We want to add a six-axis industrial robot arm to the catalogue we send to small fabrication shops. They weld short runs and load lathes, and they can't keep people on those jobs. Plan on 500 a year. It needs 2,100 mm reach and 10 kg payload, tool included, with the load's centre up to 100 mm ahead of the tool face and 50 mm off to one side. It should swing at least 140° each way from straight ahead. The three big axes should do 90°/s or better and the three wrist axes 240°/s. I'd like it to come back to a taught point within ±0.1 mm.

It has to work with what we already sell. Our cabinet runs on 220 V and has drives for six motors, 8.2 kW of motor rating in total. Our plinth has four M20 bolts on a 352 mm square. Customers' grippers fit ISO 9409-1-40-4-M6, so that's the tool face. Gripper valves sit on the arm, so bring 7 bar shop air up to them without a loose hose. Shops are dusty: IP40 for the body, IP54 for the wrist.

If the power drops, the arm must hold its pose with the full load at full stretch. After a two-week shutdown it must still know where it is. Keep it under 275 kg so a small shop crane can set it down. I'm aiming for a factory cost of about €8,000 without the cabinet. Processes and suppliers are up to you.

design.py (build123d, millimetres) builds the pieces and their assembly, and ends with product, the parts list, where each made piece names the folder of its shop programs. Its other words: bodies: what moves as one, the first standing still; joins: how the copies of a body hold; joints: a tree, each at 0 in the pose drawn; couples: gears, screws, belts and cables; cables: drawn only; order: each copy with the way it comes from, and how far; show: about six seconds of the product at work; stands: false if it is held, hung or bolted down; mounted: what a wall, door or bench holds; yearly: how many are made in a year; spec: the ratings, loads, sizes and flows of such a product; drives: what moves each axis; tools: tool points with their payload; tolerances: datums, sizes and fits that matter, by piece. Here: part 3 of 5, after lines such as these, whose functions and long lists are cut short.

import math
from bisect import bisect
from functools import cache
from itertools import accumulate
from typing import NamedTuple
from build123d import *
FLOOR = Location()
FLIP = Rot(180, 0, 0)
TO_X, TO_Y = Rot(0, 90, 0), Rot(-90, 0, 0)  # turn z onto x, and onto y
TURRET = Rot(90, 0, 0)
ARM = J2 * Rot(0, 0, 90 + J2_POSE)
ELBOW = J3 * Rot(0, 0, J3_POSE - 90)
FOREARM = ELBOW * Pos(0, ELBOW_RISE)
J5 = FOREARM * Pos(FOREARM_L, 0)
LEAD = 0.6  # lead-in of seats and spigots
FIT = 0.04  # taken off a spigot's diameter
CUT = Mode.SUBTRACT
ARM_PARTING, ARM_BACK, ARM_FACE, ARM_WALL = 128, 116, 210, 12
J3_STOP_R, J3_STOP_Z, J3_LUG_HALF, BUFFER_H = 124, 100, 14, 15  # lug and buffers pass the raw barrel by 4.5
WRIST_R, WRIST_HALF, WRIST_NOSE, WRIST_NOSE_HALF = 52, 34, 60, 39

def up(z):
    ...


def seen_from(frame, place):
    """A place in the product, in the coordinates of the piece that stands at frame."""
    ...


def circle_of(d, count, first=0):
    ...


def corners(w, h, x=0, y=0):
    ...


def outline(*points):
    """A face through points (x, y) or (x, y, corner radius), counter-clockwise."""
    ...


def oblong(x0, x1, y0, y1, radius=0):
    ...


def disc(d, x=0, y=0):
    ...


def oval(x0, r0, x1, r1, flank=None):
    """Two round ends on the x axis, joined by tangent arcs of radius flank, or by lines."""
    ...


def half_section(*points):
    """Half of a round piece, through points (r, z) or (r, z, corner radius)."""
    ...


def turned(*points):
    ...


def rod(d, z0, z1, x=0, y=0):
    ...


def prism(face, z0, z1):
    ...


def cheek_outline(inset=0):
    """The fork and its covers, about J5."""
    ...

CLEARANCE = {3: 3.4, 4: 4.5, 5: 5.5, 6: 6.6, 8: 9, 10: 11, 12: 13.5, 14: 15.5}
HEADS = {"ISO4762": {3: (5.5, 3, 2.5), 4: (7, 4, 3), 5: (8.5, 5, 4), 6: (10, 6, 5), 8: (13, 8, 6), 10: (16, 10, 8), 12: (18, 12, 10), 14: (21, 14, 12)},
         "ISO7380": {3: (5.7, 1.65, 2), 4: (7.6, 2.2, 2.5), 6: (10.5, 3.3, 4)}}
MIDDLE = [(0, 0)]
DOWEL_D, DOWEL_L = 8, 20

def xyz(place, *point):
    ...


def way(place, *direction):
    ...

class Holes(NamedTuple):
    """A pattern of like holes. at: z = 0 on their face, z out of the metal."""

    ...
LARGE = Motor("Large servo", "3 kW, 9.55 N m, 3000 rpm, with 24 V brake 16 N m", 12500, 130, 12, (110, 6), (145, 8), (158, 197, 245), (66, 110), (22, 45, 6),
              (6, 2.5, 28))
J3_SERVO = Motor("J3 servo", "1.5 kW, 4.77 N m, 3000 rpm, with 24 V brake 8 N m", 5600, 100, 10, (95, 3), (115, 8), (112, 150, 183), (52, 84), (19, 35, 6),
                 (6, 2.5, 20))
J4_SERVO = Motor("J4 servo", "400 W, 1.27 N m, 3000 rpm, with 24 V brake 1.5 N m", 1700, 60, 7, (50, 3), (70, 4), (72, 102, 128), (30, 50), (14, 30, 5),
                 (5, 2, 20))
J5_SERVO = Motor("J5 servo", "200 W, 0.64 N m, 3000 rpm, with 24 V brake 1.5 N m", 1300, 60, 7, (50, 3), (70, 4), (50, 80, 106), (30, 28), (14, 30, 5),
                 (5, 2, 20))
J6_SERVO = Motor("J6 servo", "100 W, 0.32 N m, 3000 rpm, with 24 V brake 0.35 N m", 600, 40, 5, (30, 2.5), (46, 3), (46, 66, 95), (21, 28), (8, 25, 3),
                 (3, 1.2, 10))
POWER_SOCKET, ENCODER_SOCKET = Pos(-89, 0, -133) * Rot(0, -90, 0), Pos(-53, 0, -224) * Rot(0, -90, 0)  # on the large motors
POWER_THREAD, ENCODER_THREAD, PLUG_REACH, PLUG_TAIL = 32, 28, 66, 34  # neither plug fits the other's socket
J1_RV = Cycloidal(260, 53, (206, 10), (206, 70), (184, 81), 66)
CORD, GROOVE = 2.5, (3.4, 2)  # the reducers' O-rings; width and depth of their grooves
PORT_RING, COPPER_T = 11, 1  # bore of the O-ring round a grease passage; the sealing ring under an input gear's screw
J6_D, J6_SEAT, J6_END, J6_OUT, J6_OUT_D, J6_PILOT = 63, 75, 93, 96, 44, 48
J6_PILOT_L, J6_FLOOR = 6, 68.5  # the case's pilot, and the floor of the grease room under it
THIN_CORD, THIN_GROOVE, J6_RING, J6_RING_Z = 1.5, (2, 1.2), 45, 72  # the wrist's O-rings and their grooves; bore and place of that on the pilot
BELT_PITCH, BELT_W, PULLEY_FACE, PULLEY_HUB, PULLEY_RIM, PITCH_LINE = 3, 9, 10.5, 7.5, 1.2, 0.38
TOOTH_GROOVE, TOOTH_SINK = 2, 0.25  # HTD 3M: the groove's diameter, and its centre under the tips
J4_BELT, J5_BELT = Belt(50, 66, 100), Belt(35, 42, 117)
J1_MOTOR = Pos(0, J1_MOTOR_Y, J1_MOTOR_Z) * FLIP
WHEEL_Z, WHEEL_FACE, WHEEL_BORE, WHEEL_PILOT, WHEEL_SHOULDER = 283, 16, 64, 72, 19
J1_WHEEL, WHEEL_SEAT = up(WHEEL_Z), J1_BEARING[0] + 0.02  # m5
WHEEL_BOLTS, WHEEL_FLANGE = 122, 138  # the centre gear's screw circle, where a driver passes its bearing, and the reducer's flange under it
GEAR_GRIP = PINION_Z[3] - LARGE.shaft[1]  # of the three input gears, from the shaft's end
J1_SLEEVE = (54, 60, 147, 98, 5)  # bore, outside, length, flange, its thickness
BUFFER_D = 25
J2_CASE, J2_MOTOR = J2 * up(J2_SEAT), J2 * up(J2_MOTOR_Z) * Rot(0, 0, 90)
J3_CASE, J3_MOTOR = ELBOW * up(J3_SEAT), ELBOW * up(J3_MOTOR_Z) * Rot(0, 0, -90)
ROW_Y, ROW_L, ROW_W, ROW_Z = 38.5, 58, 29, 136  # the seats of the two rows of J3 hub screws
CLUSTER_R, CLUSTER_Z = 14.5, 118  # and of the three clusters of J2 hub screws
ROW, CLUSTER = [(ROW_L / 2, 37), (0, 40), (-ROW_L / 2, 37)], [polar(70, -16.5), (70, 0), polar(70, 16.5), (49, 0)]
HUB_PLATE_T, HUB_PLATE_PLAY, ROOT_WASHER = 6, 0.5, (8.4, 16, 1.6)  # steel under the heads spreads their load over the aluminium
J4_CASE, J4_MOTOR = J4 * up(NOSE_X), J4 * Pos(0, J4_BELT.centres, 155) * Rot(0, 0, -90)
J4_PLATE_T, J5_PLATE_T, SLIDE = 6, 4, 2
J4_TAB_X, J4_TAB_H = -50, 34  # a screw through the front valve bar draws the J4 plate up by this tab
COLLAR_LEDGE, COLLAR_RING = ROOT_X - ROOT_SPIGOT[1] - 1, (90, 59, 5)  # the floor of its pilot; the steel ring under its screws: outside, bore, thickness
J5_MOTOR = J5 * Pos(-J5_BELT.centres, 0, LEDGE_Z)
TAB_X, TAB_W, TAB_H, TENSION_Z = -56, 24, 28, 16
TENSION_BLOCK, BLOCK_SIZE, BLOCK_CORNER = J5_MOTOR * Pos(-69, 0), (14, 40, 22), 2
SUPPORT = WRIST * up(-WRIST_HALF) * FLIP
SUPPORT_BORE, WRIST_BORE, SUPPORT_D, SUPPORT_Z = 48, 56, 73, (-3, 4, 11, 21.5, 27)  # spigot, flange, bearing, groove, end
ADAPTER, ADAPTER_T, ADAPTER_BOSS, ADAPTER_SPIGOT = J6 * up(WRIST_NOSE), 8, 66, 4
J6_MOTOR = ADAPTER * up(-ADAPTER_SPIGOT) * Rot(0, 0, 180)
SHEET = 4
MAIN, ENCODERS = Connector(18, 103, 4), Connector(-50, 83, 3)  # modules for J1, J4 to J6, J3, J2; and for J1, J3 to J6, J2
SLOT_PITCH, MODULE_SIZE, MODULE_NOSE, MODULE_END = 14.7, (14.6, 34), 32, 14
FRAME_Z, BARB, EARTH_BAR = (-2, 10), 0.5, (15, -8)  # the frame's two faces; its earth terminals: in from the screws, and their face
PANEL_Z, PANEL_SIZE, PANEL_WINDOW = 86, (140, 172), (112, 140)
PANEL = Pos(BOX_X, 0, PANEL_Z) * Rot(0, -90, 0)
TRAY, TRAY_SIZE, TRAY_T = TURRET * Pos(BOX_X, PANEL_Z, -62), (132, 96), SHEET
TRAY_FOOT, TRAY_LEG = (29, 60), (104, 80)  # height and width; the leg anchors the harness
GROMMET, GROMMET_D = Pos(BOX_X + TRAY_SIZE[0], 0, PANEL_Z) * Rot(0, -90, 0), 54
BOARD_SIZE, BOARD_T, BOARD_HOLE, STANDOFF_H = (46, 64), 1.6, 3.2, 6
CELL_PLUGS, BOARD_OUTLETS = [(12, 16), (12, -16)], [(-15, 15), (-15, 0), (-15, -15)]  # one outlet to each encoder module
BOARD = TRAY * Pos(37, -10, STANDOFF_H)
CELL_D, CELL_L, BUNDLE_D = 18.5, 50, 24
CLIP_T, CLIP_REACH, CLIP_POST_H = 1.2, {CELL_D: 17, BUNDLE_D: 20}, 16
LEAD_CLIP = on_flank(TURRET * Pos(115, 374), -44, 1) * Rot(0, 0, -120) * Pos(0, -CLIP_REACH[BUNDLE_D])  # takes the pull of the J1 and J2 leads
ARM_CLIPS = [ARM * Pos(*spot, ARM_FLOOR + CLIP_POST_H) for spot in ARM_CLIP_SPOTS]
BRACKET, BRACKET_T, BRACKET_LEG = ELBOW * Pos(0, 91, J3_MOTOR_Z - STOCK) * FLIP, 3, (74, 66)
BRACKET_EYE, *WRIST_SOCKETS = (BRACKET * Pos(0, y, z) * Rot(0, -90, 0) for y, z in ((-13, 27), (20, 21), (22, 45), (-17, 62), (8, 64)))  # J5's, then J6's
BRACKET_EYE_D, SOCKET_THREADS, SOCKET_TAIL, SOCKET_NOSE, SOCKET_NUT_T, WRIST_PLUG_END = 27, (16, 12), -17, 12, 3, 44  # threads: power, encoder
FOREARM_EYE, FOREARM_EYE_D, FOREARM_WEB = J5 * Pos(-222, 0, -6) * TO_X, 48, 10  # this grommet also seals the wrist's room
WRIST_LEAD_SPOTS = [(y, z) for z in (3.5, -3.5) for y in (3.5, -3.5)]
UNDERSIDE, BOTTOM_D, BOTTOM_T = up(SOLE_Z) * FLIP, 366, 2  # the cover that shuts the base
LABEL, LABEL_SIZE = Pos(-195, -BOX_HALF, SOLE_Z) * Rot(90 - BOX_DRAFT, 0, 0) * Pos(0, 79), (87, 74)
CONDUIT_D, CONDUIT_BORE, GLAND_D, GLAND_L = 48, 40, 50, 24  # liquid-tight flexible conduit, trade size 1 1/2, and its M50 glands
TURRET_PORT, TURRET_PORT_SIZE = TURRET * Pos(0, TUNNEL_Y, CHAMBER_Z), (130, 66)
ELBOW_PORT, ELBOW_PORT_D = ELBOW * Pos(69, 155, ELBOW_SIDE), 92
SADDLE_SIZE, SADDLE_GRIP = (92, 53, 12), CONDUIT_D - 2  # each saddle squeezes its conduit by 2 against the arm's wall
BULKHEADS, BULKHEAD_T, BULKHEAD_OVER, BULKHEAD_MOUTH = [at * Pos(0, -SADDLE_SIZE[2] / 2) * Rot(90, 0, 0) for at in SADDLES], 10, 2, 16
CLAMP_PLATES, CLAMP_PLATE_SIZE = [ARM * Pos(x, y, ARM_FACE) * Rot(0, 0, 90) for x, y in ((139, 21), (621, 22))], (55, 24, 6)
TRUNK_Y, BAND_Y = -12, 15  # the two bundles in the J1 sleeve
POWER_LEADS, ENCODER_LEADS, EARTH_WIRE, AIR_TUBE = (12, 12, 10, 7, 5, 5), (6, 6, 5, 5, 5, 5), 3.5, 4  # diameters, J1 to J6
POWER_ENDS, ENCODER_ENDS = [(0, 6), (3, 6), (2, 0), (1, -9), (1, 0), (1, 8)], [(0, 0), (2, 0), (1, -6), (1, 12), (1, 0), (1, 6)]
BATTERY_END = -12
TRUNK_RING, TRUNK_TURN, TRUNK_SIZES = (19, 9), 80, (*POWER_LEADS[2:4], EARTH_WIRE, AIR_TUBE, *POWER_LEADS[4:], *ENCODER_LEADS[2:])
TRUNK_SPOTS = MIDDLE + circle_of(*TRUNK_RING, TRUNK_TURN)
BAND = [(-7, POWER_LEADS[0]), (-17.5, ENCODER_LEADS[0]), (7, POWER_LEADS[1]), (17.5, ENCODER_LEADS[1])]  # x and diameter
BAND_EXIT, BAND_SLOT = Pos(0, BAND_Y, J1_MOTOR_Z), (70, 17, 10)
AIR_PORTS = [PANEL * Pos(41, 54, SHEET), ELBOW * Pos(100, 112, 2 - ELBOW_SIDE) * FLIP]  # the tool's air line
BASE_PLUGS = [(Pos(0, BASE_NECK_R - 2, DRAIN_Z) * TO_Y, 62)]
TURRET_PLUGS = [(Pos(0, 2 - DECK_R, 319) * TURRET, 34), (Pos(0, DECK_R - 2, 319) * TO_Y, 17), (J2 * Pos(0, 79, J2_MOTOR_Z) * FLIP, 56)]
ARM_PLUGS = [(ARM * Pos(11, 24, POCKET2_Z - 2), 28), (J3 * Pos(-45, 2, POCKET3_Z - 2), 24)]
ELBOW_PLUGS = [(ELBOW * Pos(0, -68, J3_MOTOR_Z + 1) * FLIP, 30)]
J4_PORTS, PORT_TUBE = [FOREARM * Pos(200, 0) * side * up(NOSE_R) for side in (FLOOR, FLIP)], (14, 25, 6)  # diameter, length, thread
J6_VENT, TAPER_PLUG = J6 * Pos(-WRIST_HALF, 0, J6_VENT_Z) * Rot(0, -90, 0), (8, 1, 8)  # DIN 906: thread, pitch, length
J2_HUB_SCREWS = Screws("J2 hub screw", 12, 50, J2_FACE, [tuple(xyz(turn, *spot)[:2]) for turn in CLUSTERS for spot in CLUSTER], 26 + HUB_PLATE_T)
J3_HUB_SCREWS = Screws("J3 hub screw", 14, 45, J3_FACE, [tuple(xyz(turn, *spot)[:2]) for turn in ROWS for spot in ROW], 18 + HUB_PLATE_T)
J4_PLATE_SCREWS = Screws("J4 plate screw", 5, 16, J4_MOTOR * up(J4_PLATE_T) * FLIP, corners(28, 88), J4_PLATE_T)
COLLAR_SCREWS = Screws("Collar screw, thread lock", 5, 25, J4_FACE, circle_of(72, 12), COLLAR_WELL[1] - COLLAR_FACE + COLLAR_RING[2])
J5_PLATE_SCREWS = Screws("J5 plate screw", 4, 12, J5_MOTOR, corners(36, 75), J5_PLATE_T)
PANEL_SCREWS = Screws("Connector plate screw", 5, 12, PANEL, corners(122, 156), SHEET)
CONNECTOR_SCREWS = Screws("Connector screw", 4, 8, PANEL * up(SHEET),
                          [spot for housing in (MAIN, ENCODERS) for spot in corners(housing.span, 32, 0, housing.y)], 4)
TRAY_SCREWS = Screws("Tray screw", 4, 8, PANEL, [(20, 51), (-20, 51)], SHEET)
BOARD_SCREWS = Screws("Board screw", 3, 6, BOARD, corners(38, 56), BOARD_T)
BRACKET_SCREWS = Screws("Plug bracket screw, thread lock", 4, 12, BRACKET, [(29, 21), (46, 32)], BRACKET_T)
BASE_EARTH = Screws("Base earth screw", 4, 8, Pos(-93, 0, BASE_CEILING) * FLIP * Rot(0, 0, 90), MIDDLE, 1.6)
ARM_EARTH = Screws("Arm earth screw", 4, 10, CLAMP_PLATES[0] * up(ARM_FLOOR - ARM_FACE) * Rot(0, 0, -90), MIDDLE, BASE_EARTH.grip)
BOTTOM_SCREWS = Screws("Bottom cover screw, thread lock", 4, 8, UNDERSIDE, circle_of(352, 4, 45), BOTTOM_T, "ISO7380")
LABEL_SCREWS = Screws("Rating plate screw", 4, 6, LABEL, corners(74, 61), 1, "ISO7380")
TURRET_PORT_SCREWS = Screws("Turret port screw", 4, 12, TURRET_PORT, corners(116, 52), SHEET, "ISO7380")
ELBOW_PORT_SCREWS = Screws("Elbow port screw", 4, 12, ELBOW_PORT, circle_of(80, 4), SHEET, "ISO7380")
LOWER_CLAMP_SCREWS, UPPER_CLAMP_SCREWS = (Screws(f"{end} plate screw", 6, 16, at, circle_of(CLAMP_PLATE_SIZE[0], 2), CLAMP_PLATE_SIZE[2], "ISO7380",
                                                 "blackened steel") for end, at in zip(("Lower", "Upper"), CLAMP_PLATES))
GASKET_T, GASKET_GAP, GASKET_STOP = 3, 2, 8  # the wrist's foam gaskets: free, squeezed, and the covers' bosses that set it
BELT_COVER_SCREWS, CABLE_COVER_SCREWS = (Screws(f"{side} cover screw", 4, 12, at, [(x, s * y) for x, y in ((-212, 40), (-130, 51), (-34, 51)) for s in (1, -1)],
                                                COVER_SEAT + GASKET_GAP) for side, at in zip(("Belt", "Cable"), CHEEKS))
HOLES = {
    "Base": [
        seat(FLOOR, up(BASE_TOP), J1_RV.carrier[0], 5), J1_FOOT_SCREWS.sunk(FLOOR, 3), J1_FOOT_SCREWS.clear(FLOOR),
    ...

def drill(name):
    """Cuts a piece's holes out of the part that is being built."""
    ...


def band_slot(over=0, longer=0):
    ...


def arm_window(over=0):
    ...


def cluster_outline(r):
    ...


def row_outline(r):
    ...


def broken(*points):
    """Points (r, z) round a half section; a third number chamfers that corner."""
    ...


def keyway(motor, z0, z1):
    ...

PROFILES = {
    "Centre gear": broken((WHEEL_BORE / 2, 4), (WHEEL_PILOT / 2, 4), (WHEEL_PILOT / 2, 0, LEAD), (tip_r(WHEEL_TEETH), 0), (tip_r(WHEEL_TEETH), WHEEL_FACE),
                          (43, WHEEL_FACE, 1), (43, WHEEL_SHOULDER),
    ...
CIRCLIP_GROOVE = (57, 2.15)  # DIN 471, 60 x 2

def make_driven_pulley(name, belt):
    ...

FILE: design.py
def make_j5_driven_pulley():
    return make_driven_pulley("J5 driven pulley", J5_BELT)


def make_j5_support_ring():
    with BuildPart() as ring:
        revolve(half_section(*PROFILES["J5 support ring"]))
        revolve(Plane.XZ * oblong(CIRCLIP_GROOVE[0] / 2, 31, SUPPORT_Z[3], SUPPORT_Z[3] + CIRCLIP_GROOVE[1]), mode=CUT)
        drill("J5 support ring")
    return ring.part


ADAPTER_SIZE, ADAPTER_CORNER, ADAPTER_GROOVE = (2 * WRIST_HALF, 2 * WRIST_NOSE_HALF - 1), 6, (60, *THIN_GROOVE)  # the O-ring's groove: middle, width, depth


def make_j6_adapter():
    middle, width, depth = ADAPTER_GROOVE
    with BuildPart() as adapter:
        with BuildSketch():
            RectangleRounded(*ADAPTER_SIZE, ADAPTER_CORNER)
        extrude(amount=ADAPTER_T)
        add(rod(ADAPTER_BOSS, ADAPTER_T, J6_SEAT - WRIST_NOSE))
        add(rod(WRIST_BORE - FIT, -ADAPTER_SPIGOT, 0))
        with BuildSketch():
            Circle((middle + width) / 2)
            Circle((middle - width) / 2, mode=CUT)
        extrude(amount=depth, mode=CUT)
        drill("J6 adapter")
    return adapter.part


def make_tension_block():
    with BuildPart() as block:
        with BuildSketch():
            RectangleRounded(*BLOCK_SIZE[:2], BLOCK_CORNER)
        extrude(amount=BLOCK_SIZE[2])
        drill("Tension block")
    return block.part


# ---------------------------------------------------------------- pieces cut from sheet and plate


def pierced(rim, screws, *windows):
    """A blank with the clearance holes of a set of screws, and further openings."""
    with BuildSketch() as blank:
        add(rim)
        with Locations(screws.spots):
            Circle(CLEARANCE[screws.d] / 2, mode=CUT)
        for window in windows:
            add(window, mode=CUT)
    return blank.face()


def centred(size, radius, x=0, y=0):
    return oblong(x - size[0] / 2, x + size[0] / 2, y - size[1] / 2, y + size[1] / 2, radius)


def motor_plate_blank(rim, screws):
    with BuildSketch() as blank:
        add(rim)
        Circle(J4_SERVO.pilot[0] / 2 + 0.15, mode=CUT)
        with Locations(screws.spots):
            SlotCenterToCenter(2 * SLIDE, CLEARANCE[screws.d], mode=CUT)
    return blank.face()


def j4_plate_blank(tongue):
    return motor_plate_blank(outline((31, -34), (31, 34), (22, 53, 5), (-22, 53, 5), (-31, 34), (-31, TAB_W / 2), (tongue, TAB_W / 2), (tongue, -TAB_W / 2),
                                     (-31, -TAB_W / 2), (-31, -34), (-22, -53, 5), (22, -53, 5)), J4_PLATE_SCREWS)


def bracket_blank(tongue):
    half = BRACKET_LEG[1] / 2
    return pierced(outline((tongue, -half), (20, -half), (54, 10, 4), (54, half + 7, 4), (30, half + 7), (20, half), (tongue, half)), BRACKET_SCREWS)


BRACKET_HOLES = [(BRACKET_EYE, BRACKET_EYE_D), *((at, d + 0.3) for at, d in zip(WRIST_SOCKETS, 2 * SOCKET_THREADS))]


def j5_plate_blank(tongue):
    return motor_plate_blank(outline((32, -43, 4), (32, 43, 4), (-38, 43, 4), (-38, TAB_W / 2, 3), (tongue, TAB_W / 2), (tongue, -TAB_W / 2),
                                     (-38, -TAB_W / 2, 3), (-38, -43, 4)), J5_PLATE_SCREWS)


def saddle_blank():
    width, height, _ = SADDLE_SIZE
    with BuildSketch() as blank:
        add(outline((-width / 2, -height, 22), (width / 2, -height, 22), (width / 2, 0), (-width / 2, 0)))
        SlotCenterToCenter(SADDLE_GRIP, SADDLE_GRIP, rotation=90, mode=CUT)
    return blank.face()


BLANKS = {  # outline as cut, thickness
    "Connector plate": (pierced(centred(PANEL_SIZE, 8), PANEL_SCREWS, *(centred((housing.span - 17, 36), 3, 0, housing.y) for housing in (MAIN, ENCODERS)),
                                *(disc(CLEARANCE[4], *spot) for spot in TRAY_SCREWS.spots)), SHEET),
    "Bottom cover": (pierced(disc(BOTTOM_D), BOTTOM_SCREWS), BOTTOM_T),
    "Rating plate": (pierced(centred(LABEL_SIZE, 4), LABEL_SCREWS), LABEL_SCREWS.grip),
    "Turret conduit plate": (pierced(centred(TURRET_PORT_SIZE, 4), TURRET_PORT_SCREWS, disc(GLAND_D + 0.5)), SHEET),
    "Elbow conduit plate": (pierced(disc(ELBOW_PORT_D), ELBOW_PORT_SCREWS, disc(GLAND_D + 0.5)), SHEET),
    "Clamp plate": (pierced(oval(-CLAMP_PLATE_SIZE[0] / 2, CLAMP_PLATE_SIZE[1] / 2, CLAMP_PLATE_SIZE[0] / 2, CLAMP_PLATE_SIZE[1] / 2), LOWER_CLAMP_SCREWS),
                    CLAMP_PLATE_SIZE[2]),
    "J2 washer plate": (pierced(cluster_outline(CLUSTER_R - HUB_PLATE_PLAY), J2_HUB_SCREWS._replace(spots=CLUSTER)), HUB_PLATE_T),
    "J3 washer plate": (pierced(row_outline(ROW_W / 2 - HUB_PLATE_PLAY), J3_HUB_SCREWS._replace(spots=ROW)), HUB_PLATE_T),
    "J4 washer plate": (pierced(disc(COLLAR_RING[0]), COLLAR_SCREWS, disc(COLLAR_RING[1])), COLLAR_RING[2]),
}


def make_plate(name):
    with BuildPart() as plate:
        extrude(*BLANKS[name], dir=(0, 0, 1))
        if name in HOLES:
            drill(name)
    return plate.part


def make_connector_plate():
    return make_plate("Connector plate")


def make_bottom_cover():
    return make_plate("Bottom cover")


def gasket_blank():
    with BuildSketch() as blank:
        add(cheek_outline(-0.5))
        add(cheek_outline(5), mode=CUT)
        for spot in BELT_COVER_SCREWS.spots:
            add(disc(GASKET_STOP + 7, *spot) & cheek_outline(1))
        with Locations(BELT_COVER_SCREWS.spots):
            Circle(GASKET_STOP / 2, mode=CUT)
    return blank.face()


def make_wrist_gasket():
    with BuildPart() as gasket:
        extrude(gasket_blank(), GASKET_T, dir=(0, 0, 1))
    return gasket.part


def bulkhead_blank():
    with BuildSketch() as blank:
        add(arm_window(BULKHEAD_OVER))
        add([disc(SADDLE_GRIP, 0, -SADDLE_GRIP / 2), centred((BULKHEAD_MOUTH, SADDLE_GRIP), 0)], mode=CUT)
    return blank.face()


def make_arm_bulkhead():
    with BuildPart() as bulkhead:
        extrude(bulkhead_blank(), BULKHEAD_T, dir=(0, 0, 1))
    return bulkhead.part


def make_rating_plate():
    return make_plate("Rating plate")


def make_turret_conduit_plate():
    return make_plate("Turret conduit plate")


def make_elbow_conduit_plate():
    return make_plate("Elbow conduit plate")


def make_clamp_plate():  # shuts the fixture holes and the way to the earth screw
    return make_plate("Clamp plate")


def make_j2_washer_plate():
    return make_plate("J2 washer plate")


def make_j3_washer_plate():
    return make_plate("J3 washer plate")


def make_j4_washer_plate():
    return make_plate("J4 washer plate")


def bent_up(x, z, thick, height, width):
    """A leg that is bent up from the -x end of a sheet, at a radius of one thickness. x, z: its outer faces."""
    with BuildPart() as leg:
        with BuildSketch(Plane.XZ):
            add(outline((x, z, 2 * thick), (x + 3 * thick, z), (x + 3 * thick, z + thick), (x + thick, z + thick, thick), (x + thick, z + height),
                        (x, z + height)))
        extrude(amount=width / 2, both=True)
    return leg.part


def make_j4_motor_plate():
    with BuildPart() as plate:
        extrude(j4_plate_blank(J4_TAB_X + 3 * J4_PLATE_T), J4_PLATE_T, dir=(0, 0, 1))
        add(up(J4_PLATE_T) * FLIP * bent_up(J4_TAB_X, 0, J4_PLATE_T, J4_TAB_H, TAB_W))
        drill("J4 motor plate")
    return plate.part


def make_plug_bracket():
    with BuildPart() as bracket:
        extrude(bracket_blank(3 * BRACKET_T), BRACKET_T, dir=(0, 0, 1))
        add(bent_up(0, 0, BRACKET_T, *BRACKET_LEG))
        add([seen_from(BRACKET, at) * rod(d, -BRACKET_T, 0) for at, d in BRACKET_HOLES], mode=CUT)
    return bracket.part


def make_j5_motor_plate():
    with BuildPart() as plate:
        extrude(j5_plate_blank(TAB_X + 3 * J5_PLATE_T), J5_PLATE_T, dir=(0, 0, 1))
        add(bent_up(TAB_X, 0, J5_PLATE_T, TAB_H, TAB_W))
        drill("J5 motor plate")
    return plate.part


def tray_blank(start, end):
    length, width = TRAY_SIZE
    side = [(start, TRAY_FOOT[1] / 2), (4 * TRAY_T - 3, TRAY_FOOT[1] / 2), (4 * TRAY_T - 3, width / 2), (length - 4 * TRAY_T, width / 2),
            (length - 4 * TRAY_T, TRAY_LEG[1] / 2), (end, TRAY_LEG[1] / 2)]
    return outline(*((x, -y) for x, y in side), *side[::-1])


def make_battery_tray():
    length = TRAY_SIZE[0]
    with BuildPart() as tray:
        extrude(tray_blank(3 * TRAY_T, length - 3 * TRAY_T), -TRAY_T)
        add([bent_up(0, -TRAY_T, TRAY_T, *TRAY_FOOT), Pos(length, 0) * Rot(0, 0, 180) * bent_up(0, -TRAY_T, TRAY_T, *TRAY_LEG)])
        add(seen_from(TRAY, GROMMET) * rod(GROMMET_D, -1, TRAY_T + 1), mode=CUT)
        drill("Battery tray")
    return tray.part


def make_conduit_saddle():
    with BuildPart() as saddle:
        extrude(Plane.XZ * saddle_blank(), SADDLE_SIZE[2] / 2, both=True)
        drill("Conduit saddle")
    return saddle.part

def make_battery_board():
    with BuildPart() as board:
        with BuildSketch():
            Rectangle(*BOARD_SIZE)
            with Locations(BOARD_SCREWS.spots):
                Circle(BOARD_HOLE / 2, mode=CUT)
        extrude(amount=BOARD_T)
    return board.part


# ---------------------------------------------------------------- bought parts

GAP = 0.3  # between the parts of a bought unit that turn on each other


def hex_socket(key, top, depth):
    return prism(outline(*circle_of(key / math.cos(math.radians(30)), 6)), top - depth, top)


@cache
def make_screw(standard, d, length):
    head, high, key = HEADS[standard][d]
    crown = [(head / 2, 0.9 * high),
             (head / 2 - 0.09 * high, high)] if standard == "ISO4762" else [(head / 2, 0.15 * high), (0.42 * head, 0.55 * high), (0.25 * head, high)]
    with BuildPart() as screw:
        revolve(half_section((0, -length), (d / 2 - 0.4, -length), (d / 2, 0.4 - length), (d / 2, 0), (head / 2, 0), *crown, (0, high)))
        add(hex_socket(key, high, 0.55 * high), mode=CUT)
    return screw.part


def make_set_screw():
    with BuildPart() as screw:
        add(rod(4, -5, 0))
        add(hex_socket(2, 0, 2), mode=CUT)
    return screw.part


def make_ring(*points):
    with BuildPart() as ring:
        revolve(half_section(*broken(*points)))
    return ring.part


def make_dowel():
    return make_ring((0, 0), (DOWEL_D / 2, 0, 0.8), (DOWEL_D / 2, DOWEL_L, 0.8), (0, DOWEL_L))


def make_washer(bore, d, thick):
    return make_ring((bore / 2, 0), (d / 2, 0), (d / 2, thick), (bore / 2, thick))


def make_buffer():
    return make_ring((0, -10), (3, -10), (3, 0), (BUFFER_D / 2, 0), (BUFFER_D / 2, BUFFER_H, 1.5), (0, BUFFER_H))


def make_grease_plug():
    with BuildPart() as plug:
        revolve(half_section(*broken((0, -8), (5, -8, 0.5), (5, 0), (7, 0), (7, 3, 0.5), (0, 3))))
        add(hex_socket(5, 3, 5), mode=CUT)
    return plug.part


def make_taper_plug():
    d, _, length = TAPER_PLUG
    with BuildPart() as plug:
        revolve(half_section(*broken((0, -length), (d / 2, -length, 0.6), (d / 2, 0), (0, 0))))
        add(hex_socket(4, 0, 4), mode=CUT)
    return plug.part


def make_port_tube():
    """z = 0 on its mouth. A key goes in through the mouth to turn it."""
    d, length, size = PORT_TUBE
    with BuildPart() as tube:
        revolve(half_section(*broken((1.5, -length - 6), (size / 2, -length - 6, 0.5), (size / 2, -length), (d / 2, -length, 0.5), (d / 2, 0), (5, 0),
                                     (5, -11), (1.5, -11))))
        add(hex_socket(5, -11, 6), mode=CUT)
    return tube.part


def make_o_ring(bore, cord=CORD):
    with BuildPart() as ring:
        Torus((bore + cord) / 2, cord / 2)
    return ring.part


def make_lip_seal(shaft, d, width):
    """The air side on z = 0, the lip toward the grease."""
    r, room = shaft / 2, (d - shaft) / 2
    case = [(0.93, 0), (1, 0.1), (1, 0.9), (0.93, 1), (0.72, 1), (0.72, 0.28)]
    lip = [(0.3, 0.28), (0.36, 0.88), (0.23, 0.95), (0, 0.72), (0.2, 0.28), (0.22, 0)]
    return make_ring(*((r + a * room, b * width) for a, b in case), *((r + a * width, b * width) for a, b in lip))


def make_bearing_ring(size, outer):
    bore, d, width = size
    middle = (bore + d) / 4

    def race(play):
        return [(middle - under + play, width / 2 + z) for under, z in ((1.5, 2), (2.5, 1), (2.5, -1), (1.5, -2))]

    if outer:
        return make_ring((middle + 1.5, 0), (d / 2, 0, 0.4), (d / 2, width, 0.4), (middle + 1.5, width), (middle + 1.5, width - 1), (middle - 1.4, width - 1),
                         *race(0.1), (middle - 1.4, 1), (middle + 1.5, 1))
    return make_ring((bore / 2, 0, 0.4), (middle - 1.5, 0), *race(0)[::-1], (middle - 1.5, width), (bore / 2, width, 0.4))


def make_circlip():
    with BuildPart() as clip:
        with BuildSketch():
            with Locations((-1, 0)):
                Circle(33)
            Circle(CIRCLIP_GROOVE[0] / 2, mode=CUT)
            with Locations((30, 0)):
                Rectangle(10, 4, mode=CUT)
        extrude(amount=2)
    return clip.part


def motor_section(motor):
    """The case behind the flange, with its corners cut back for the screws."""
    side = 0.94 * motor.side
    with BuildSketch() as case:
        Rectangle(side, side)
        Circle(0.57 * motor.side, mode=Mode.INTERSECT)
        with PolarLocations(motor.bolts[0] / 2 + 10, 4, 45):
            SlotCenterToCenter(20, 2.4 * motor.bolts[1], mode=CUT)
        if motor is LARGE:  # cooling grooves
            with PolarLocations(side / 2, 4):
                with Locations((0, 24), (0, -24)):
                    Rectangle(5, 5, mode=CUT)
    return case.face()


def outlet(motor, encoder):
    """The plug of a small motor's power lead or encoder lead: its middle, and how high it stands."""
    high = 11 if motor.side > 40 else 5.5
    return Pos(-(motor.side + high) / 2, 0, -motor.ends[1] - 7 if encoder else 8 - motor.ends[0]), high


def lead_socket(motor, encoder):
    if motor is LARGE:
        at, root, r = (ENCODER_SOCKET, -20, ENCODER_THREAD / 2) if encoder else (POWER_SOCKET, -30, POWER_THREAD / 2)
        return at * turned((0, root), (r + 3, root), (r + 3, 0), (r, 0), (r, 10), (0, 10))
    at, high = outlet(motor, encoder)
    return at * prism(oblong(-high / 2, high / 2 + 4, -7, 7, 1.5), -6, 6)


@cache
def make_motor_stator(motor):
    with BuildPart() as stator:
        with BuildSketch():
            Rectangle(motor.side, motor.side)
            Circle(motor.bolts[0] / 2 + 1.2 * motor.bolts[1], mode=Mode.INTERSECT)
            with PolarLocations(motor.bolts[0] / 2, 4, 45):
                Circle(CLEARANCE[motor.bolts[1]] / 2, mode=CUT)
        extrude(amount=-motor.flange)
        add(rod(motor.pilot[0] - FIT, 0, motor.pilot[1]))
        add(prism(motor_section(motor), -motor.ends[0], -motor.flange))
        add(lead_socket(motor, False))
        add(rod(motor.rotor[0] + 1, -motor.flange - 2, -motor.flange - 6 - motor.rotor[1]), mode=CUT)
        add(rod(motor.shaft[0] + 0.1, -motor.ends[0], motor.pilot[1]), mode=CUT)
    return stator.part


@cache
def make_motor_brake(motor):
    front, back = (-z for z in motor.ends[:2])
    with BuildPart() as brake:
        add(prism(motor_section(motor), back, front))
        if motor is LARGE:
            add(prism(oblong(-77, -55, -20, 20, 5), back + 3, front - 4))
        add(rod(0.6 * motor.side + 2, front - 7, front), mode=CUT)
        add(rod(motor.shaft[0] + 1, back, front), mode=CUT)
    return brake.part


@cache
def make_motor_encoder(motor):
    front, back = (-z for z in motor.ends[1:])
    r = 39 if motor is LARGE else 0.47 * motor.side
    with BuildPart() as encoder:
        revolve(half_section((0, back), (r, back, 3), (r, front), (r - 7, front), (r - 7, front - 14), (0, front - 14)))
        add(lead_socket(motor, True))
    return encoder.part


def shaft_thread(motor):
    return Holes("tap", up(motor.shaft[1]), MIDDLE, motor.shaft[2], 2 * motor.shaft[2] + 3)


@cache
def make_motor_rotor(motor):
    d, length, _ = motor.shaft
    width, high, long = motor.key
    with BuildPart() as rotor:
        add(rod(d - 0.02, -motor.ends[1] - 10, length))
        add(rod(motor.rotor[0], -motor.flange - 4, -motor.flange - 4 - motor.rotor[1]))  # magnets
        add(rod(0.6 * motor.side, -motor.ends[0] - 6.5, -motor.ends[0] - 2))  # brake disc
        add(rod(0.4 * motor.side, -motor.ends[1] - 10, -motor.ends[1] - 8))  # code disc
        add(prism(oblong(0, d / 2 + high, 0.01 - width / 2, width / 2 - 0.01), 0.9 * length - long, 0.9 * length))  # key
        add(shaft_thread(motor).solids(), mode=CUT)
    return rotor.part


def make_motor_plug(thread_d):
    shell = [(0, 0), (5, 0, 2), (5, 14, 2), (2, 14), (2, 18), (4.5, 18, 2), (4.5, 31, 2), (0.5, 31), (0.5, 44, 2)]  # from the thread's radius
    with BuildPart() as plug:
        revolve(half_section(*broken(*((thread_d / 2 + over, *rest) for over, *rest in shell), (12, 44), (12, PLUG_REACH - 5), (0, PLUG_REACH - 5), (0, 11),
                                     (thread_d / 2, 11))))
        with Locations(up(PLUG_REACH)):
            Sphere(16.5)
        add(up(PLUG_REACH) * TO_Y * turned((0, 8), (11, 8), (11, PLUG_TAIL, 3), (0, PLUG_TAIL)))
    return plug.part


def make_cycloidal_case(name, unit):
    spigot, inner, back = (unit.spigot[0] - FIT) / 2, unit.carrier[0] / 2 + GAP, -unit.spigot[1]
    groove = [(spigot, -5 - GROOVE[0] / 2), (spigot - GROOVE[1], -5 - GROOVE[0] / 2), (spigot - GROOVE[1], GROOVE[0] / 2 - 5), (spigot, GROOVE[0] / 2 - 5)]
    with BuildPart() as case:
        revolve(half_section(*broken((inner, back), (spigot, back, 1), *groove, (spigot, 0), (unit.d / 2, 0, 1), (unit.d / 2, unit.flange, 1),
                                     (unit.nose[0] / 2, unit.flange),
                                     (unit.nose[0] / 2, unit.nose[1], 1), (inner, unit.nose[1]), (inner, unit.flange), (inner - 6, unit.flange), (inner - 6, 2),
                                     (inner, 2))))
        drill(name)
    return case.part


def make_cycloidal_carrier(name, unit):
    r, face, back = (unit.carrier[0] - FIT) / 2, unit.carrier[1], 2 - unit.spigot[1]
    bore = [(J1_SLEEVE[1] / 2, face, LEAD), (J1_SLEEVE[1] / 2, face - 18), (38 + GAP, face - 18),
            (38 + GAP, back)] if unit is J1_RV else [(0, face), (0, face - 6), (12 + GAP, face - 6), (12 + GAP, 0), (21, 0), (21, back)]
    with BuildPart() as carrier:
        revolve(half_section(*broken((r, back), (r, 2 - GAP), (r - 6, 2 - GAP), (r - 6, unit.flange + GAP), (r, unit.flange + GAP), (r, face, LEAD), *bore)))
        revolve(Plane.XZ * oblong(unit.ring / 2, unit.ring / 2 + GROOVE[0], face - GROOVE[1], face), mode=CUT)
        drill(name)
    return carrier.part


def make_j1_reducer_input():
    with BuildPart() as shaft:
        revolve(half_section(*broken((WHEEL_BORE / 2, -81), (38, -81), (38, -10.5), (WHEEL_FLANGE / 2, -10.5), (WHEEL_FLANGE / 2, 0),
                                     ((WHEEL_PILOT - FIT) / 2, 0), ((WHEEL_PILOT - FIT) / 2, 3, LEAD), (WHEEL_BORE / 2, 3))))
        drill("J1 reducer input")
    return shaft.part


def make_input_gear(motor, hub, hub_end, end):
    """The sun gear that comes with a cycloidal reducer, bored for its motor; in the motor's coordinates."""
    d, length, _ = motor.shaft
    head = length + GEAR_GRIP
    with BuildPart() as gear:
        revolve(half_section(*broken((d / 2, 8, LEAD), (hub / 2, 8), (hub / 2, hub_end, 1.5), (11, hub_end), (11, end - 16), (12, end - 15), (12, end, 1),
                                     (5.5, end), (5.5, head), (3.3, head), (3.3, length), (d / 2, length))))
        add(keyway(motor, 8, length - 2), mode=CUT)
    return gear.part


def make_wave_case(name, unit):
    r, top, inner = (unit.case[0] - FIT) / 2, unit.output[1] - 3, unit.shaft[1] / 2 + GAP
    with BuildPart() as case:
        revolve(half_section(*broken((unit.hub[0] / 2 + GAP, -unit.case[1]), (r, -unit.case[1], 0.8), (r, 0), (unit.flange[0] / 2, 0),
                                     (unit.flange[0] / 2, unit.flange[1]), (r, unit.flange[1]), (r, top, 0.8),
                                     (unit.output[0] / 2 + GAP, top), (unit.output[0] / 2 + GAP, 2), (inner, 2), (inner, 5 + GAP - unit.case[1]),
                                     (unit.hub[0] / 2 + GAP, 5 + GAP - unit.case[1]))))
        drill(name)
    return case.part


def make_wave_output(name, unit):
    r, inner = (unit.output[0] - FIT) / 2, unit.shaft[1] / 2 + GAP
    with BuildPart() as output:
        revolve(half_section(*broken((inner, 2 + GAP), (r, 2 + GAP), (r, unit.output[1], 0.5), (inner, unit.output[1]))))
        drill(name)
    return output.part


def make_wave_input(name, unit):
    bore, r, hub = unit.shaft[0] / 2, unit.shaft[1] / 2, (unit.hub[0] - FIT) / 2
    with BuildPart() as shaft:
        revolve(half_section(*broken((bore, -unit.hub[1]), (hub, -unit.hub[1], 0.5), (hub, 5 - unit.case[1]), (r, 5 - unit.case[1]), (r, unit.output[1] - 1),
                                     (bore, unit.output[1] - 1))))
        drill(name)
    return shaft.part


def make_j6_reducer_case():
    pilot, back, (width, depth) = (J6_PILOT - FIT) / 2, J6_SEAT - J6_PILOT_L, THIN_GROOVE
    with BuildPart() as case:
        revolve(half_section(*broken((19 + GAP, back), (pilot, back, 0.4), (pilot, J6_SEAT), (J6_D / 2, J6_SEAT), (J6_D / 2, J6_END, 0.5),
                                     (J6_OUT_D / 2 + GAP, J6_END), (J6_OUT_D / 2 + GAP, 82), (19 + GAP, 82))))
        revolve(Plane.XZ * centred((2 * depth, width), 0, J6_PILOT / 2, J6_RING_Z), mode=CUT)
        drill("J6 reducer case")
    return case.part


def make_j6_reducer_output():
    with BuildPart() as output:
        revolve(half_section(*broken((8 + GAP, 82 + GAP), ((J6_OUT_D - FIT) / 2, 82 + GAP), ((J6_OUT_D - FIT) / 2, J6_OUT, 0.5), (4, J6_OUT), (4, 85),
                                     (8 + GAP, 85))))
        drill("J6 reducer output")
    return output.part


def make_j6_wave_generator():
    d, length, _ = J6_SERVO.shaft
    with BuildPart() as cam:
        revolve(half_section((d / 2, 13), (8, 13), (8, 17), (19, 17), (19, 24), (8, 24), (8, length + 3), (1.7, length + 3), (1.7, length), (d / 2, length)))
        add(keyway(J6_SERVO, 13, length - 1), mode=CUT)
    return cam.part


SET_SCREW = Pos(J4_SERVO.shaft[0] / 2 + J4_SERVO.key[1] + 5, 0, -(PULLEY_FACE + PULLEY_HUB) / 2 - PULLEY_RIM) * TO_X  # bears on the key


def make_motor_pulley(belt):
    """z = 0 in the middle of the belt."""
    tips, half, bore = belt.radii[0] - PITCH_LINE, PULLEY_FACE / 2, J4_SERVO.shaft[0] / 2
    edge, back = half + PULLEY_RIM, -half - PULLEY_RIM - PULLEY_HUB
    front = [(bore, half)] if belt is J4_BELT else [(tips + 2, half), (tips + 2, edge), (bore, edge)]
    with BuildPart() as pulley:
        revolve(half_section((bore, back), (14, back), (14, -edge), (tips + 2, -edge), (tips + 2, -half), (tips, -half), (tips, half), *front))
        add([rod(TOOTH_GROOVE, -half, half, *spot) for spot in circle_of(2 * (tips - TOOTH_SINK), belt.driver, 180)], mode=CUT)
        add(keyway(J4_SERVO, back, edge), mode=CUT)
        add(SET_SCREW * rod(4, -6, 1), mode=CUT)
    return pulley.part


def make_belt(belt):
    """The motor's pulley at the origin, the reducer's on +x."""
    (r1, r2), centres = belt.radii, belt.centres
    slant = math.asin((r2 - r1) / centres)
    wrap, run, length = r1 * (math.pi / 2 - slant), centres * math.cos(slant), belt.teeth * BELT_PITCH

    def point(s, under):
        s = (s + length / 2) % length - length / 2
        side, s = math.copysign(1, s), abs(s)
        if s < wrap:
            return -(r1 - under) * math.cos(s / r1), side * (r1 - under) * math.sin(s / r1)
        if s < wrap + run:
            return (s - wrap) * math.cos(slant) - (r1 - under) * math.sin(slant), side * ((s - wrap) * math.sin(slant) + (r1 - under) * math.cos(slant))
        turn = (length / 2 - s) / r2
        return centres + (r2 - under) * math.cos(turn), side * (r2 - under) * math.sin(turn)

    tooth = [(-0.95, 0), (-0.5, 1.1), (0.5, 1.1), (0.95, 0)]
    inside = Wire.make_polygon([point(k * BELT_PITCH + s, PITCH_LINE + depth) for k in range(belt.teeth) for s, depth in tooth])
    with BuildPart() as loop:
        extrude(Face(oval(0, r1 + 0.8, centres, r2 + 0.8).outer_wire(), [inside]), BELT_W / 2, both=True)
    return loop.part


def make_conduit_gland():
    r, bore = CONDUIT_D / 2, CONDUIT_BORE / 2
    return make_ring((bore, -SHEET - 8), (GLAND_D / 2, -SHEET - 8), (GLAND_D / 2, 0), (r + 5, 0), (r + 5, 8, 1), (r + 3.5, 8), (r + 3.5, GLAND_L, 1),
                     (r + 0.3, GLAND_L), (r + 0.3, 6), (bore, 6, 1))


def make_lock_nut(d, across, thick):
    with BuildPart() as nut:
        with BuildSketch():
            RegularPolygon(across / 2, 6, major_radius=False)
            Circle(d / 2, mode=CUT)
        extrude(amount=thick)
    return nut.part


def make_air_fitting():
    with BuildPart() as fitting:
        revolve(half_section((0, -16), (4, -16), (4, -10), (5, -9), (5, 12), (3.5, 12), (3.5, 14), (5.5, 14), (5.5, 16), (0, 16)))
        add(hex_socket(13, 8, 8))
        add([rod(2.5, -16, 16), rod(AIR_TUBE + 0.1, -16, -3), rod(AIR_TUBE + 0.1, 3, 16)], mode=CUT)
    return fitting.part


def make_harness_grommet():
    with BuildPart() as grommet:
        add([rod(GROMMET_D + 0.8, -6, TRAY_T), rod(GROMMET_D + 10, TRAY_T, TRAY_T + 4)])
        add([rod(d, -7, 9, x, TRUNK_Y + y) for d, (y, x) in zip(TRUNK_SIZES, TRUNK_SPOTS)], mode=CUT)
        add([rod(d, -7, 9, x, BAND_Y) for x, d in BAND], mode=CUT)
    return grommet.part


def make_turret_grommet():
    with BuildPart() as grommet:
        add([prism(band_slot(over=0.4), -BAND_SLOT[2], 0), prism(band_slot(longer=4), 0, 3)])
        add([rod(d, -BAND_SLOT[2], 3, x) for x, d in BAND], mode=CUT)
    return grommet.part


def make_wrist_grommet():
    with BuildPart() as grommet:
        add(rod(SUPPORT_BORE + 0.8, 14, 24))
        add([rod(POWER_LEADS[5], 14, 24, seen_from(SUPPORT, J6_MOTOR * outlet(J6_SERVO, k)[0]).position.X) for k in (0, 1)], mode=CUT)
    return grommet.part


def make_gland_insert():
    bore, r = POWER_LEADS[2] / 2, CONDUIT_BORE / 2 + 0.4
    with BuildPart() as insert:
        revolve(half_section((bore, -4), (r, -4), (r, 6), (r + 3, 6), (r + 3, 9), (bore, 9)))
        add([rod(POWER_LEADS[4 if k else 3], -4, 9, *spot) for k, spot in enumerate(circle_of(*TRUNK_RING))], mode=CUT)
    return insert.part


def make_lead_grommet(d, wall, over):
    """Split, with a lip on each side of its wall, and a hole for each wrist lead."""
    r = (d + over) / 2
    with BuildPart() as grommet:
        revolve(half_section((0, -wall - 5), (r - 2, -wall - 5), (r + 1, -wall), (r, -wall), (r, 0), (r + 3, 0), (r + 3, 4), (0, 4)))
        add([rod(POWER_LEADS[5], -wall - 5, 4, *spot) for spot in WRIST_LEAD_SPOTS], mode=CUT)
    return grommet.part


def make_wrist_socket(thread_d):
    """It goes through the bracket from behind; z = 0 under its nut."""
    r = thread_d / 2
    return make_ring((0, SOCKET_TAIL), (r - 1, SOCKET_TAIL, 1), (r - 1, -BRACKET_T - 3), (r + 2, -BRACKET_T - 3), (r + 2, -BRACKET_T), (r, -BRACKET_T),
                     (r, SOCKET_NOSE, 0.5), (0, SOCKET_NOSE))


def make_wrist_plug(thread_d):
    r, mouth = thread_d / 2, SOCKET_NUT_T + 2
    return make_ring((0, SOCKET_NOSE + 1), (r, SOCKET_NOSE + 1), (r, mouth), (r + 2, mouth), (r + 2, 18, 0.5), (r + 1, 18), (r + 1, WRIST_PLUG_END - 8),
                     (4, WRIST_PLUG_END), (0, WRIST_PLUG_END))


def make_sealing_ring():
    return make_ring((3.1, 0), (5, 0), (5, COPPER_T), (3.1, COPPER_T))


def make_connector(housing):
    """57 over its two latch levers. The two sizes take no plug of each other's."""
    span, (back, front) = housing.span, FRAME_Z
    with BuildPart() as connector:
        extrude(centred((span + 10, 43), 4), CONNECTOR_SCREWS.grip)
        add([rod(CLEARANCE[4], 0, 5, *spot) for spot in corners(span, 32)], mode=CUT)
        extrude(centred((span - 10, 42), 4), 22)
        add(prism(centred((span - 18, 35), 2), front, 22), mode=CUT)
        extrude(centred((span - 20, 35), 3), back)
        add(prism(centred((housing.count * SLOT_PITCH, MODULE_NOSE + 0.1), 0), back, front), mode=CUT)
        add([prism(centred((7, 24), 1, *spot), EARTH_BAR[1], back) for spot in circle_of(span - 2 * EARTH_BAR[0], 2)])
        add([rod(4, front, 22, side * (span / 2 - 13), 13.5) for side in (1, -1)])  # coding pins
        add([prism(centred((16, 2), 0, *spot), 7, 21) for spot in corners(40, 55)])
        add([Pos(*spot, 12) * TO_Y * rod(6, -3.5, 3.5) for spot in corners(40, 48)])
    return connector.part


def make_module(pins=(), sockets=()):
    """Rows of contacts: diameter, x, count, pitch. It stops on its collar and latches in front of the frame with two tongues."""
    half, (back, front) = MODULE_NOSE / 2, FRAME_Z
    with BuildPart() as module:
        add(prism(centred(MODULE_SIZE, 0.8), -MODULE_END, back))
        add(prism(centred((MODULE_SIZE[0], MODULE_NOSE - 4), 1), back, MODULE_END))
        tongue = outline((half - 1.2, back), (half, back), (half, front), (half + BARB, front), (half - 0.4, MODULE_END), (half - 1.2, MODULE_END))
        with PolarLocations(0, 2):
            add(Plane.YZ * prism(tongue, -4, 4))
        for rows, end, mode in ((pins, MODULE_END + 7, Mode.ADD), (sockets, MODULE_END - 6, CUT)):
            for d, x, count, pitch in rows:
                add([rod(d, MODULE_END, end, x, pitch * (k - (count - 1) / 2)) for k in range(count)], mode=mode)
    return module.part


def clip_axis(d):
    return up(d / 2 + CLIP_T)


def make_cell():
    with BuildPart() as cell:
        add(clip_axis(CELL_D) * TO_X * turned((0, -CELL_L / 2), (CELL_D / 2, -CELL_L / 2, 1), (CELL_D / 2, CELL_L / 2, 1), (0, CELL_L / 2)))
    return cell.part


def make_p_clip(d):
    with BuildPart() as clip:
        add(clip_axis(d) * TO_X * rod(d + 2 * CLIP_T - 0.1, -6, 6))
        extrude(oblong(-6, 6, -1, CLIP_REACH[d] + 6), 2 * CLIP_T)
        add([clip_axis(d) * TO_X * rod(d, -7, 7), rod(CLEARANCE[4], 0, 5, 0, CLIP_REACH[d])], mode=CUT)
    return clip.part


def make_clip_post():
    with BuildPart() as post:
        add(hex_socket(7, CLIP_POST_H, CLIP_POST_H))
        add(rod(4, 0, CLIP_POST_H), mode=CUT)
    return post.part


def make_standoff():
    with BuildPart() as standoff:
        add(hex_socket(5.5, STANDOFF_H, STANDOFF_H))
        add(rod(3, -5, 0))
        add(rod(3, 0.8, STANDOFF_H), mode=CUT)
    return standoff.part


LUG_HOLE = 4.3  # hole in the palm
LUG_B = 8  # palm width
LUG_T = 1.6  # palm thickness
LUG_L = 18  # length overall
LUG_TUBE = 4.2  # tube diameter
LUG_INNER = 2.6  # tube bore
LUG_BARREL = 7  # tube length for the crimp


def make_earth_lug():
    end = LUG_L - LUG_B / 2
    with BuildPart() as lug:
        with BuildSketch():
            Circle(LUG_B / 2)
            with Locations((LUG_B / 4, 0)):
                Rectangle(LUG_B / 2 + 0.2, LUG_B)
            Circle(LUG_HOLE / 2, mode=Mode.SUBTRACT)
        extrude(amount=LUG_T)
        with BuildSketch(Plane.YZ.offset(LUG_B / 2)):  # the flat palm opens into the tube
            with Locations((0, LUG_T / 2)):
                RectangleRounded(LUG_B, LUG_T, 0.2 * LUG_T)
        with BuildSketch(Plane.YZ.offset(end - LUG_BARREL)):
            with Locations((0, LUG_TUBE / 2)):
                RectangleRounded(LUG_TUBE, LUG_TUBE, LUG_TUBE / 2 - 0.02)  # as good as round
        loft()
        with BuildSketch(Plane.YZ.offset(end - LUG_BARREL)):
            with Locations((0, LUG_TUBE / 2)):
                Circle(LUG_TUBE / 2)
        extrude(amount=LUG_BARREL)
        with BuildSketch(Plane.YZ.offset(end)):
            with Locations((0, LUG_TUBE / 2)):
                Circle(LUG_INNER / 2)
        extrude(amount=-LUG_BARREL, mode=Mode.SUBTRACT)
        with Locations((end - LUG_BARREL + 1.3, 0, LUG_TUBE)):
            Cylinder(0.8, LUG_TUBE, mode=Mode.SUBTRACT)  # to see that the wire is home
    return lug.part


# ---------------------------------------------------------------- conduits, and the harness inside


def on(link, frame, *points):
    return [(link, Vector(xyz(frame, *point))) for point in points]


def headings(path):
    steps = [b[1] - a[1] for a, b in zip(path, path[1:])]
    return [v.normalized() for v in (steps[0], *(a.normalized() * b.length + b.normalized() * a.length for a, b in zip(steps, steps[1:])), steps[-1])]


def strands(path, offsets, across):
    """Cables that lie side by side along a path. across: where the first offset points at its start."""
    laid, across = [[] for _ in offsets], Vector(across)
    for (link, point), heading in zip(path, headings(path)):
        across = (across - heading * across.dot(heading)).normalized()
        for strand, (a, b) in zip(laid, offsets):
            strand.append((link, point + across * a + heading.cross(across) * b))
    return laid


def cable(d, finish, path):
    return {"d": d, "finish": finish,
            "through": [[link, [round(v, 2) for v in point], [round(v, 4) for v in heading]] for (link, point), heading in zip(path, headings(path))]}


def through_clip(link, at, d, y=0, z=0):
    return on(link, at * clip_axis(d), (-6, y, z), (6, y, z))


def to_plug(link, plug):
    return on(link, plug, (0, PLUG_TAIL + 8, PLUG_REACH), (0, PLUG_TAIL, PLUG_REACH))


def to_outlet(link, frame, motor, encoder, side):
    """The last run to a small motor's plug: from one side, or from straight out (side 0)."""
    at, high = outlet(motor, encoder)
    return on(link, frame * at, *([(0, side * 12, 0), (0, side * 7, 0)] if side else [(-high / 2 - 8, 0, 0), (-high / 2, 0, 0)]))


MOTOR_PLUGS = [motor * socket * Rot(0, 0, turn) for motor, turn in ((J1_MOTOR, 180), (J2_MOTOR, 0)) for socket in (POWER_SOCKET, ENCODER_SOCKET)]
CONDUIT_Z = ARM_FACE - ARM_WALL - SADDLE_GRIP / 2
LOWER_CONDUIT = (on("turret", TURRET_PORT, (0, 0, 10), (0, 0, 34)) + on("turret", TURRET, (6, 389, 165), (42, 394, 220), (98, 412, 241))
                 + on("upper arm", TURRET, (147, 452, 233), (166, 500, 203))
                 + on("upper arm", ARM, (62, 15, 178), (104, 21, CONDUIT_Z), (158, 21, CONDUIT_Z - 1)))
UPPER_CONDUIT = (on("upper arm", ARM, (625, 16, CONDUIT_Z - 1), (680, 16, CONDUIT_Z), (732, 32, 187), (793, 25, 224))
                 + on("elbow", ELBOW, (15, 84, 238), (50, 130, 214), (67, 152, 162)) + on("elbow", ELBOW_PORT, (0, 0, 34), (0, 0, 10)))
# The harness is anchored in the tray's grommet and next on the turret. Between them it lies loose and greased, in a loop and through the J1 sleeve:
# 570 mm or more for 155 degrees, which is 270 degrees a metre in torsion cable for 360.
LOOP_R, LOOP_Z = 47, 79
SERVICE_LOOP = [(-134, PANEL_Z), (-122, PANEL_Z), (-114, PANEL_Z), (-35, 59), (40, LOOP_Z - LOOP_R),
                *((LOOP_R + 3 + x, LOOP_Z + z) for x, z in circle_of(2 * LOOP_R, 12, -90)[:7]),
                *((LOOP_R - x, LOOP_Z + 2 * LOOP_R + z) for x, z in circle_of(2 * LOOP_R, 12, -90)[:4]), (0, 176)]
TRUNK = strands(on("base", FLOOR, *((x, TRUNK_Y, z) for x, z in SERVICE_LOOP))
                + on("turret", FLOOR, (0, TRUNK_Y, 325), (0, TRUNK_Y, 338), (0, TRUNK_Y - 14, 373)) + on("turret", TURRET_PORT, (0, 0, 0))
                + LOWER_CONDUIT + [point for at in ARM_CLIPS for point in through_clip("upper arm", at, BUNDLE_D)]
                + UPPER_CONDUIT + on("elbow", ELBOW_PORT, (0, 0, -2)), TRUNK_SPOTS, (0, 1, 0))
IN_ARM = len(SERVICE_LOOP) + 4 + len(LOWER_CONDUIT)


def gland_insert(port):
    """The place of the insert that grips the cables in a gland, turned to meet them."""
    point = min((seen_from(port, Pos(point)).position for _, point in TRUNK[1]), key=abs)
    return port * up(SHEET) * Rot(0, 0, round(math.degrees(math.atan2(point.Y, point.X)), 1))


def turret_leads():
    """J1 and J2, power and encoder: a flat band, gathered at the clip."""
    band = strands(on("base", FLOOR, *((x, BAND_Y, z) for x, z in SERVICE_LOOP)) + on("turret", BAND_EXIT, (0, 0, 0), (0, 0, 3)),
                   [(0, -x) for x, _ in BAND], (0, 1, 0))
    to_clip = [[(36, 15, 416), (60, 19, 413)], [(20, 16, 457), (67, 12, 433), (93, 23, 397)],
               [(34, 14, 402), (49, 16, 403)], [(18, 15, 374), (48, 25, 398), (73, 40, 392)]]
    from_clip = [[(108, 119, 426), (72, 163, 453), (0, 203, 470), (-110, 201, 491), (-148, 161, 497)],
                 [(132, 111, 410), (86, 156, 477), (25, 183, 549), (-89, 179, 588), (-114, 150, 589)],
                 [(102, 133, 369)], [(94, 195, 387), (119, 249, 386)]]
    return [strand + on("turret", FLOOR, *before) + through_clip("turret", LEAD_CLIP, BUNDLE_D, *spot)[::-1] + on("turret", FLOOR, *after)
            + to_plug("turret", plug)
            for strand, before, spot, after, plug in zip(band, to_clip, ((0, 6), (8, 0), (0, -6), (-8, 0)), from_clip, MOTOR_PLUGS)]


def elbow_leads():
    """J3 to J6, power and encoder. Those of J5 and J6 end at their sockets."""
    j3_power, j4_power, _, _, j3_encoder, j5_encoder, j6_encoder, j4_encoder, j6_power, j5_power = TRUNK
    runs = [[(76, 160, 58), (92, 125, 35), (66, 117, -16)], [(61, 128, 52), (57, 109, 31), (53, 91, 10)],
            [(64, 154, 62), (56, 127, 23), (51, 119, 3)], [(59, 140, 60), (56, 112, 25), (52, 87, -12)]]
    return [j3_power + on("elbow", ELBOW, (74, 140, 45), (77, 116, 8), (71, 108, -24), (60, 80, -58), (26, 56, -80))
            + to_outlet("elbow", J3_MOTOR, J3_SERVO, False, 1),
            j3_encoder + on("elbow", ELBOW, (69, 139, 60), (67, 125, 24), (62, 99, -28), (56, 67, -58), (48, 55, -90), (26, 55, -131))
            + to_outlet("elbow", J3_MOTOR, J3_SERVO, True, 1),
            j4_power + on("elbow", ELBOW, (83, 163, 63), (89, 170, 50)) + to_outlet("elbow", J4_MOTOR, J4_SERVO, False, -1),
            on("base", PANEL, (-4, -30, -43), (-10, -9, -92)) + j4_encoder + on("elbow", ELBOW, (51, 169, 56), (50, 172, 52))
            + to_outlet("elbow", J4_MOTOR, J4_SERVO, True, -1),
            *(strand + on("elbow", ELBOW, *run) + on("elbow", socket * up(SOCKET_TAIL), (0, 0, -4), (0, 0, 0))
              for strand, run, socket in zip((j5_power, j5_encoder, j6_power, j6_encoder), runs, WRIST_SOCKETS))]


def wrist_leads():
    """J5 and J6, power and encoder, from their plugs. Those of J6 lie in a wave under the cover, for the swing of J5."""
    loops = [[(-57, 73, -2), (-71, 97, -6), (-57, 116, -7), (-24, 114, -6)], [(-54, 70, -26), (-70, 87, -19), (-62, 104, -8), (-38, 108, -1)],
             [(-90, 94, -34), (-92, 88, -19), (-67, 86, 2), (-47, 94, 0)], [(-81, 86, -33), (-81, 96, -7), (-69, 100, 1), (-19, 101, -13)]]
    axis = (on("elbow", BRACKET_EYE, (0, 0, 4), (0, 0, -8), (0, 0, -12)) + on("elbow", FOREARM, (150, 0, 0), (162, 0, 0))
            + on("forearm", FOREARM, (268, 0, 0), (280, 0, 0), (400, -22, 0), (550, 20, 0), (700, -22, 0), (820, 12, -3))
            + on("forearm", FOREARM_EYE, (0, 0, -FOREARM_WEB - 10), (0, 0, -FOREARM_WEB - 5), (0, 0, 4), (0, 0, 7)))
    bundle = strands(axis, WRIST_LEAD_SPOTS, way(FOREARM, 0, 1, 0))
    ends = [on("forearm", J5, (-200, 4, 2), (-184, 2, 16)) + to_outlet("forearm", J5_MOTOR, J5_SERVO, False, 0),
            on("forearm", J5, (-194, -2, -9)) + to_outlet("forearm", J5_MOTOR, J5_SERVO, True, 0)]
    waves = [[(-185, 9, -28), (-155, 13, -57), (-128, -12, -72), (-102, -26, -76), (-76, -6, -82), (-56, 18, -92), (11, 14, -76)],
             [(-186, -6, -30), (-154, -10, -53), (-128, 12, -64), (-102, 26, -68), (-76, 6, -74), (-61, -12, -85), (-16, -17, -82)]]
    for k, wave in enumerate(waves):
        ends.append(on("forearm", J5, *wave) + on("wrist", J6_MOTOR * outlet(J6_SERVO, k)[0], (-37, 0, 0), (-33, 0, 0))
                    + to_outlet("wrist", J6_MOTOR, J6_SERVO, k, 0))
    return [on("elbow", socket * up(WRIST_PLUG_END), (0, 0, 0), (0, 0, 3)) + on("elbow", ELBOW, *loop) + strand + end
            for socket, loop, strand, end in zip(WRIST_SOCKETS, loops, bundle, ends)]


def from_module(housing, slot, across):
    return on("base", housing.slots[slot] * Pos(0, across, -MODULE_END), (0, 0, 0), (0, 0, -4))

def harness():
    sizes, colours = [d for pair in zip(POWER_LEADS, ENCODER_LEADS) for d in pair], ("orange plastic", "green plastic")
    cables = []
    for k, lead in enumerate(turret_leads() + elbow_leads()):
        housing, ends = (ENCODERS, ENCODER_ENDS) if k % 2 else (MAIN, POWER_ENDS)
        cables.append(cable(sizes[k], colours[k % 2], from_module(housing, *ends[k // 2]) + lead))
    cables += [cable(sizes[8 + k], colours[k % 2], lead) for k, lead in enumerate(wrist_leads())]
    for side, spot in zip((1, -1), CELL_PLUGS):
        cables.append(cable(2.5, "red plastic", on("base", TRAY, (93 - CELL_L / 2, side * 20, 14), (65, side * 20, 20))
                            + on("base", BOARD, (20, side * 18 + 5, 21), (*spot, 13), (*spot, 11), (*spot, BOARD_T))))
    tails = [[(32, 23, -33), (24, -20, -36), (22, -39, -34)], [(-33, 22, -30), (-31, -23, -41), (-14, -56, -33)],
             [(-32, 24, -23), (-27, -27, -32), (-20, -52, -29)]]
    for k, (spot, tail) in enumerate(zip(BOARD_OUTLETS, tails)):
        cables.append(cable(3, "grey plastic", on("base", BOARD, (*spot, BOARD_T), (*spot, 9)) + on("base", PANEL, *tail)
                            + from_module(ENCODERS, k, BATTERY_END)[::-1]))
    to_base = on("base", FLOOR, (-203, 5, 123), (-166, -23, 106), (-80, -48, 50), (0, -52, 50), (20, -62, 95), (-30, -70, 130), (-85, -39, 140))
    to_arm = on("base", PANEL, (33, -2, -50), (17, -12, -91)) + TRUNK[2][:IN_ARM] + on("upper arm", ARM, (189, 10, 174), (194, 12, 157), (171, 19, 137))
    for across, run, link, earth in ((6, to_base, "base", BASE_EARTH), (-6, to_arm, "upper arm", ARM_EARTH)):
        terminal = MAIN.at * Pos(MAIN.span / 2 - EARTH_BAR[0], across, EARTH_BAR[1])
        cables.append(cable(EARTH_WIRE, "yellow plastic", on("base", terminal, (0, 0, 0), (0, 0, -8)) + run + on(link, earth.at, (22, 0, 2.2), (14, 0, 2.1))))
    inlet, end = on("base", AIR_PORTS[0], (0, 0, -3), (0, 0, -17), (0, 0, -24)), on("elbow", AIR_PORTS[1], (0, 0, -26), (0, 0, -17), (0, 0, -3))
    cables.append(cable(AIR_TUBE, "blue plastic", inlet + on("base", PANEL, (33, 31, -47), (8, -14, -84)) + TRUNK[3]
                        + on("elbow", ELBOW, (80, 143, 62), (92, 120, -3)) + end))
    return cables


# ---------------------------------------------------------------- assembly

GREASE_PLUGS = [at for at, _ in TURRET_PLUGS + ARM_PLUGS + BASE_PLUGS + ELBOW_PLUGS] + J4_PORTS
PORT_FACES = [TURRET_PORT, ELBOW_PORT]
J1_BEARING_AT, J5_BEARING_AT = J1_WHEEL * up(WHEEL_SHOULDER), SUPPORT * up(SUPPORT_Z[2])
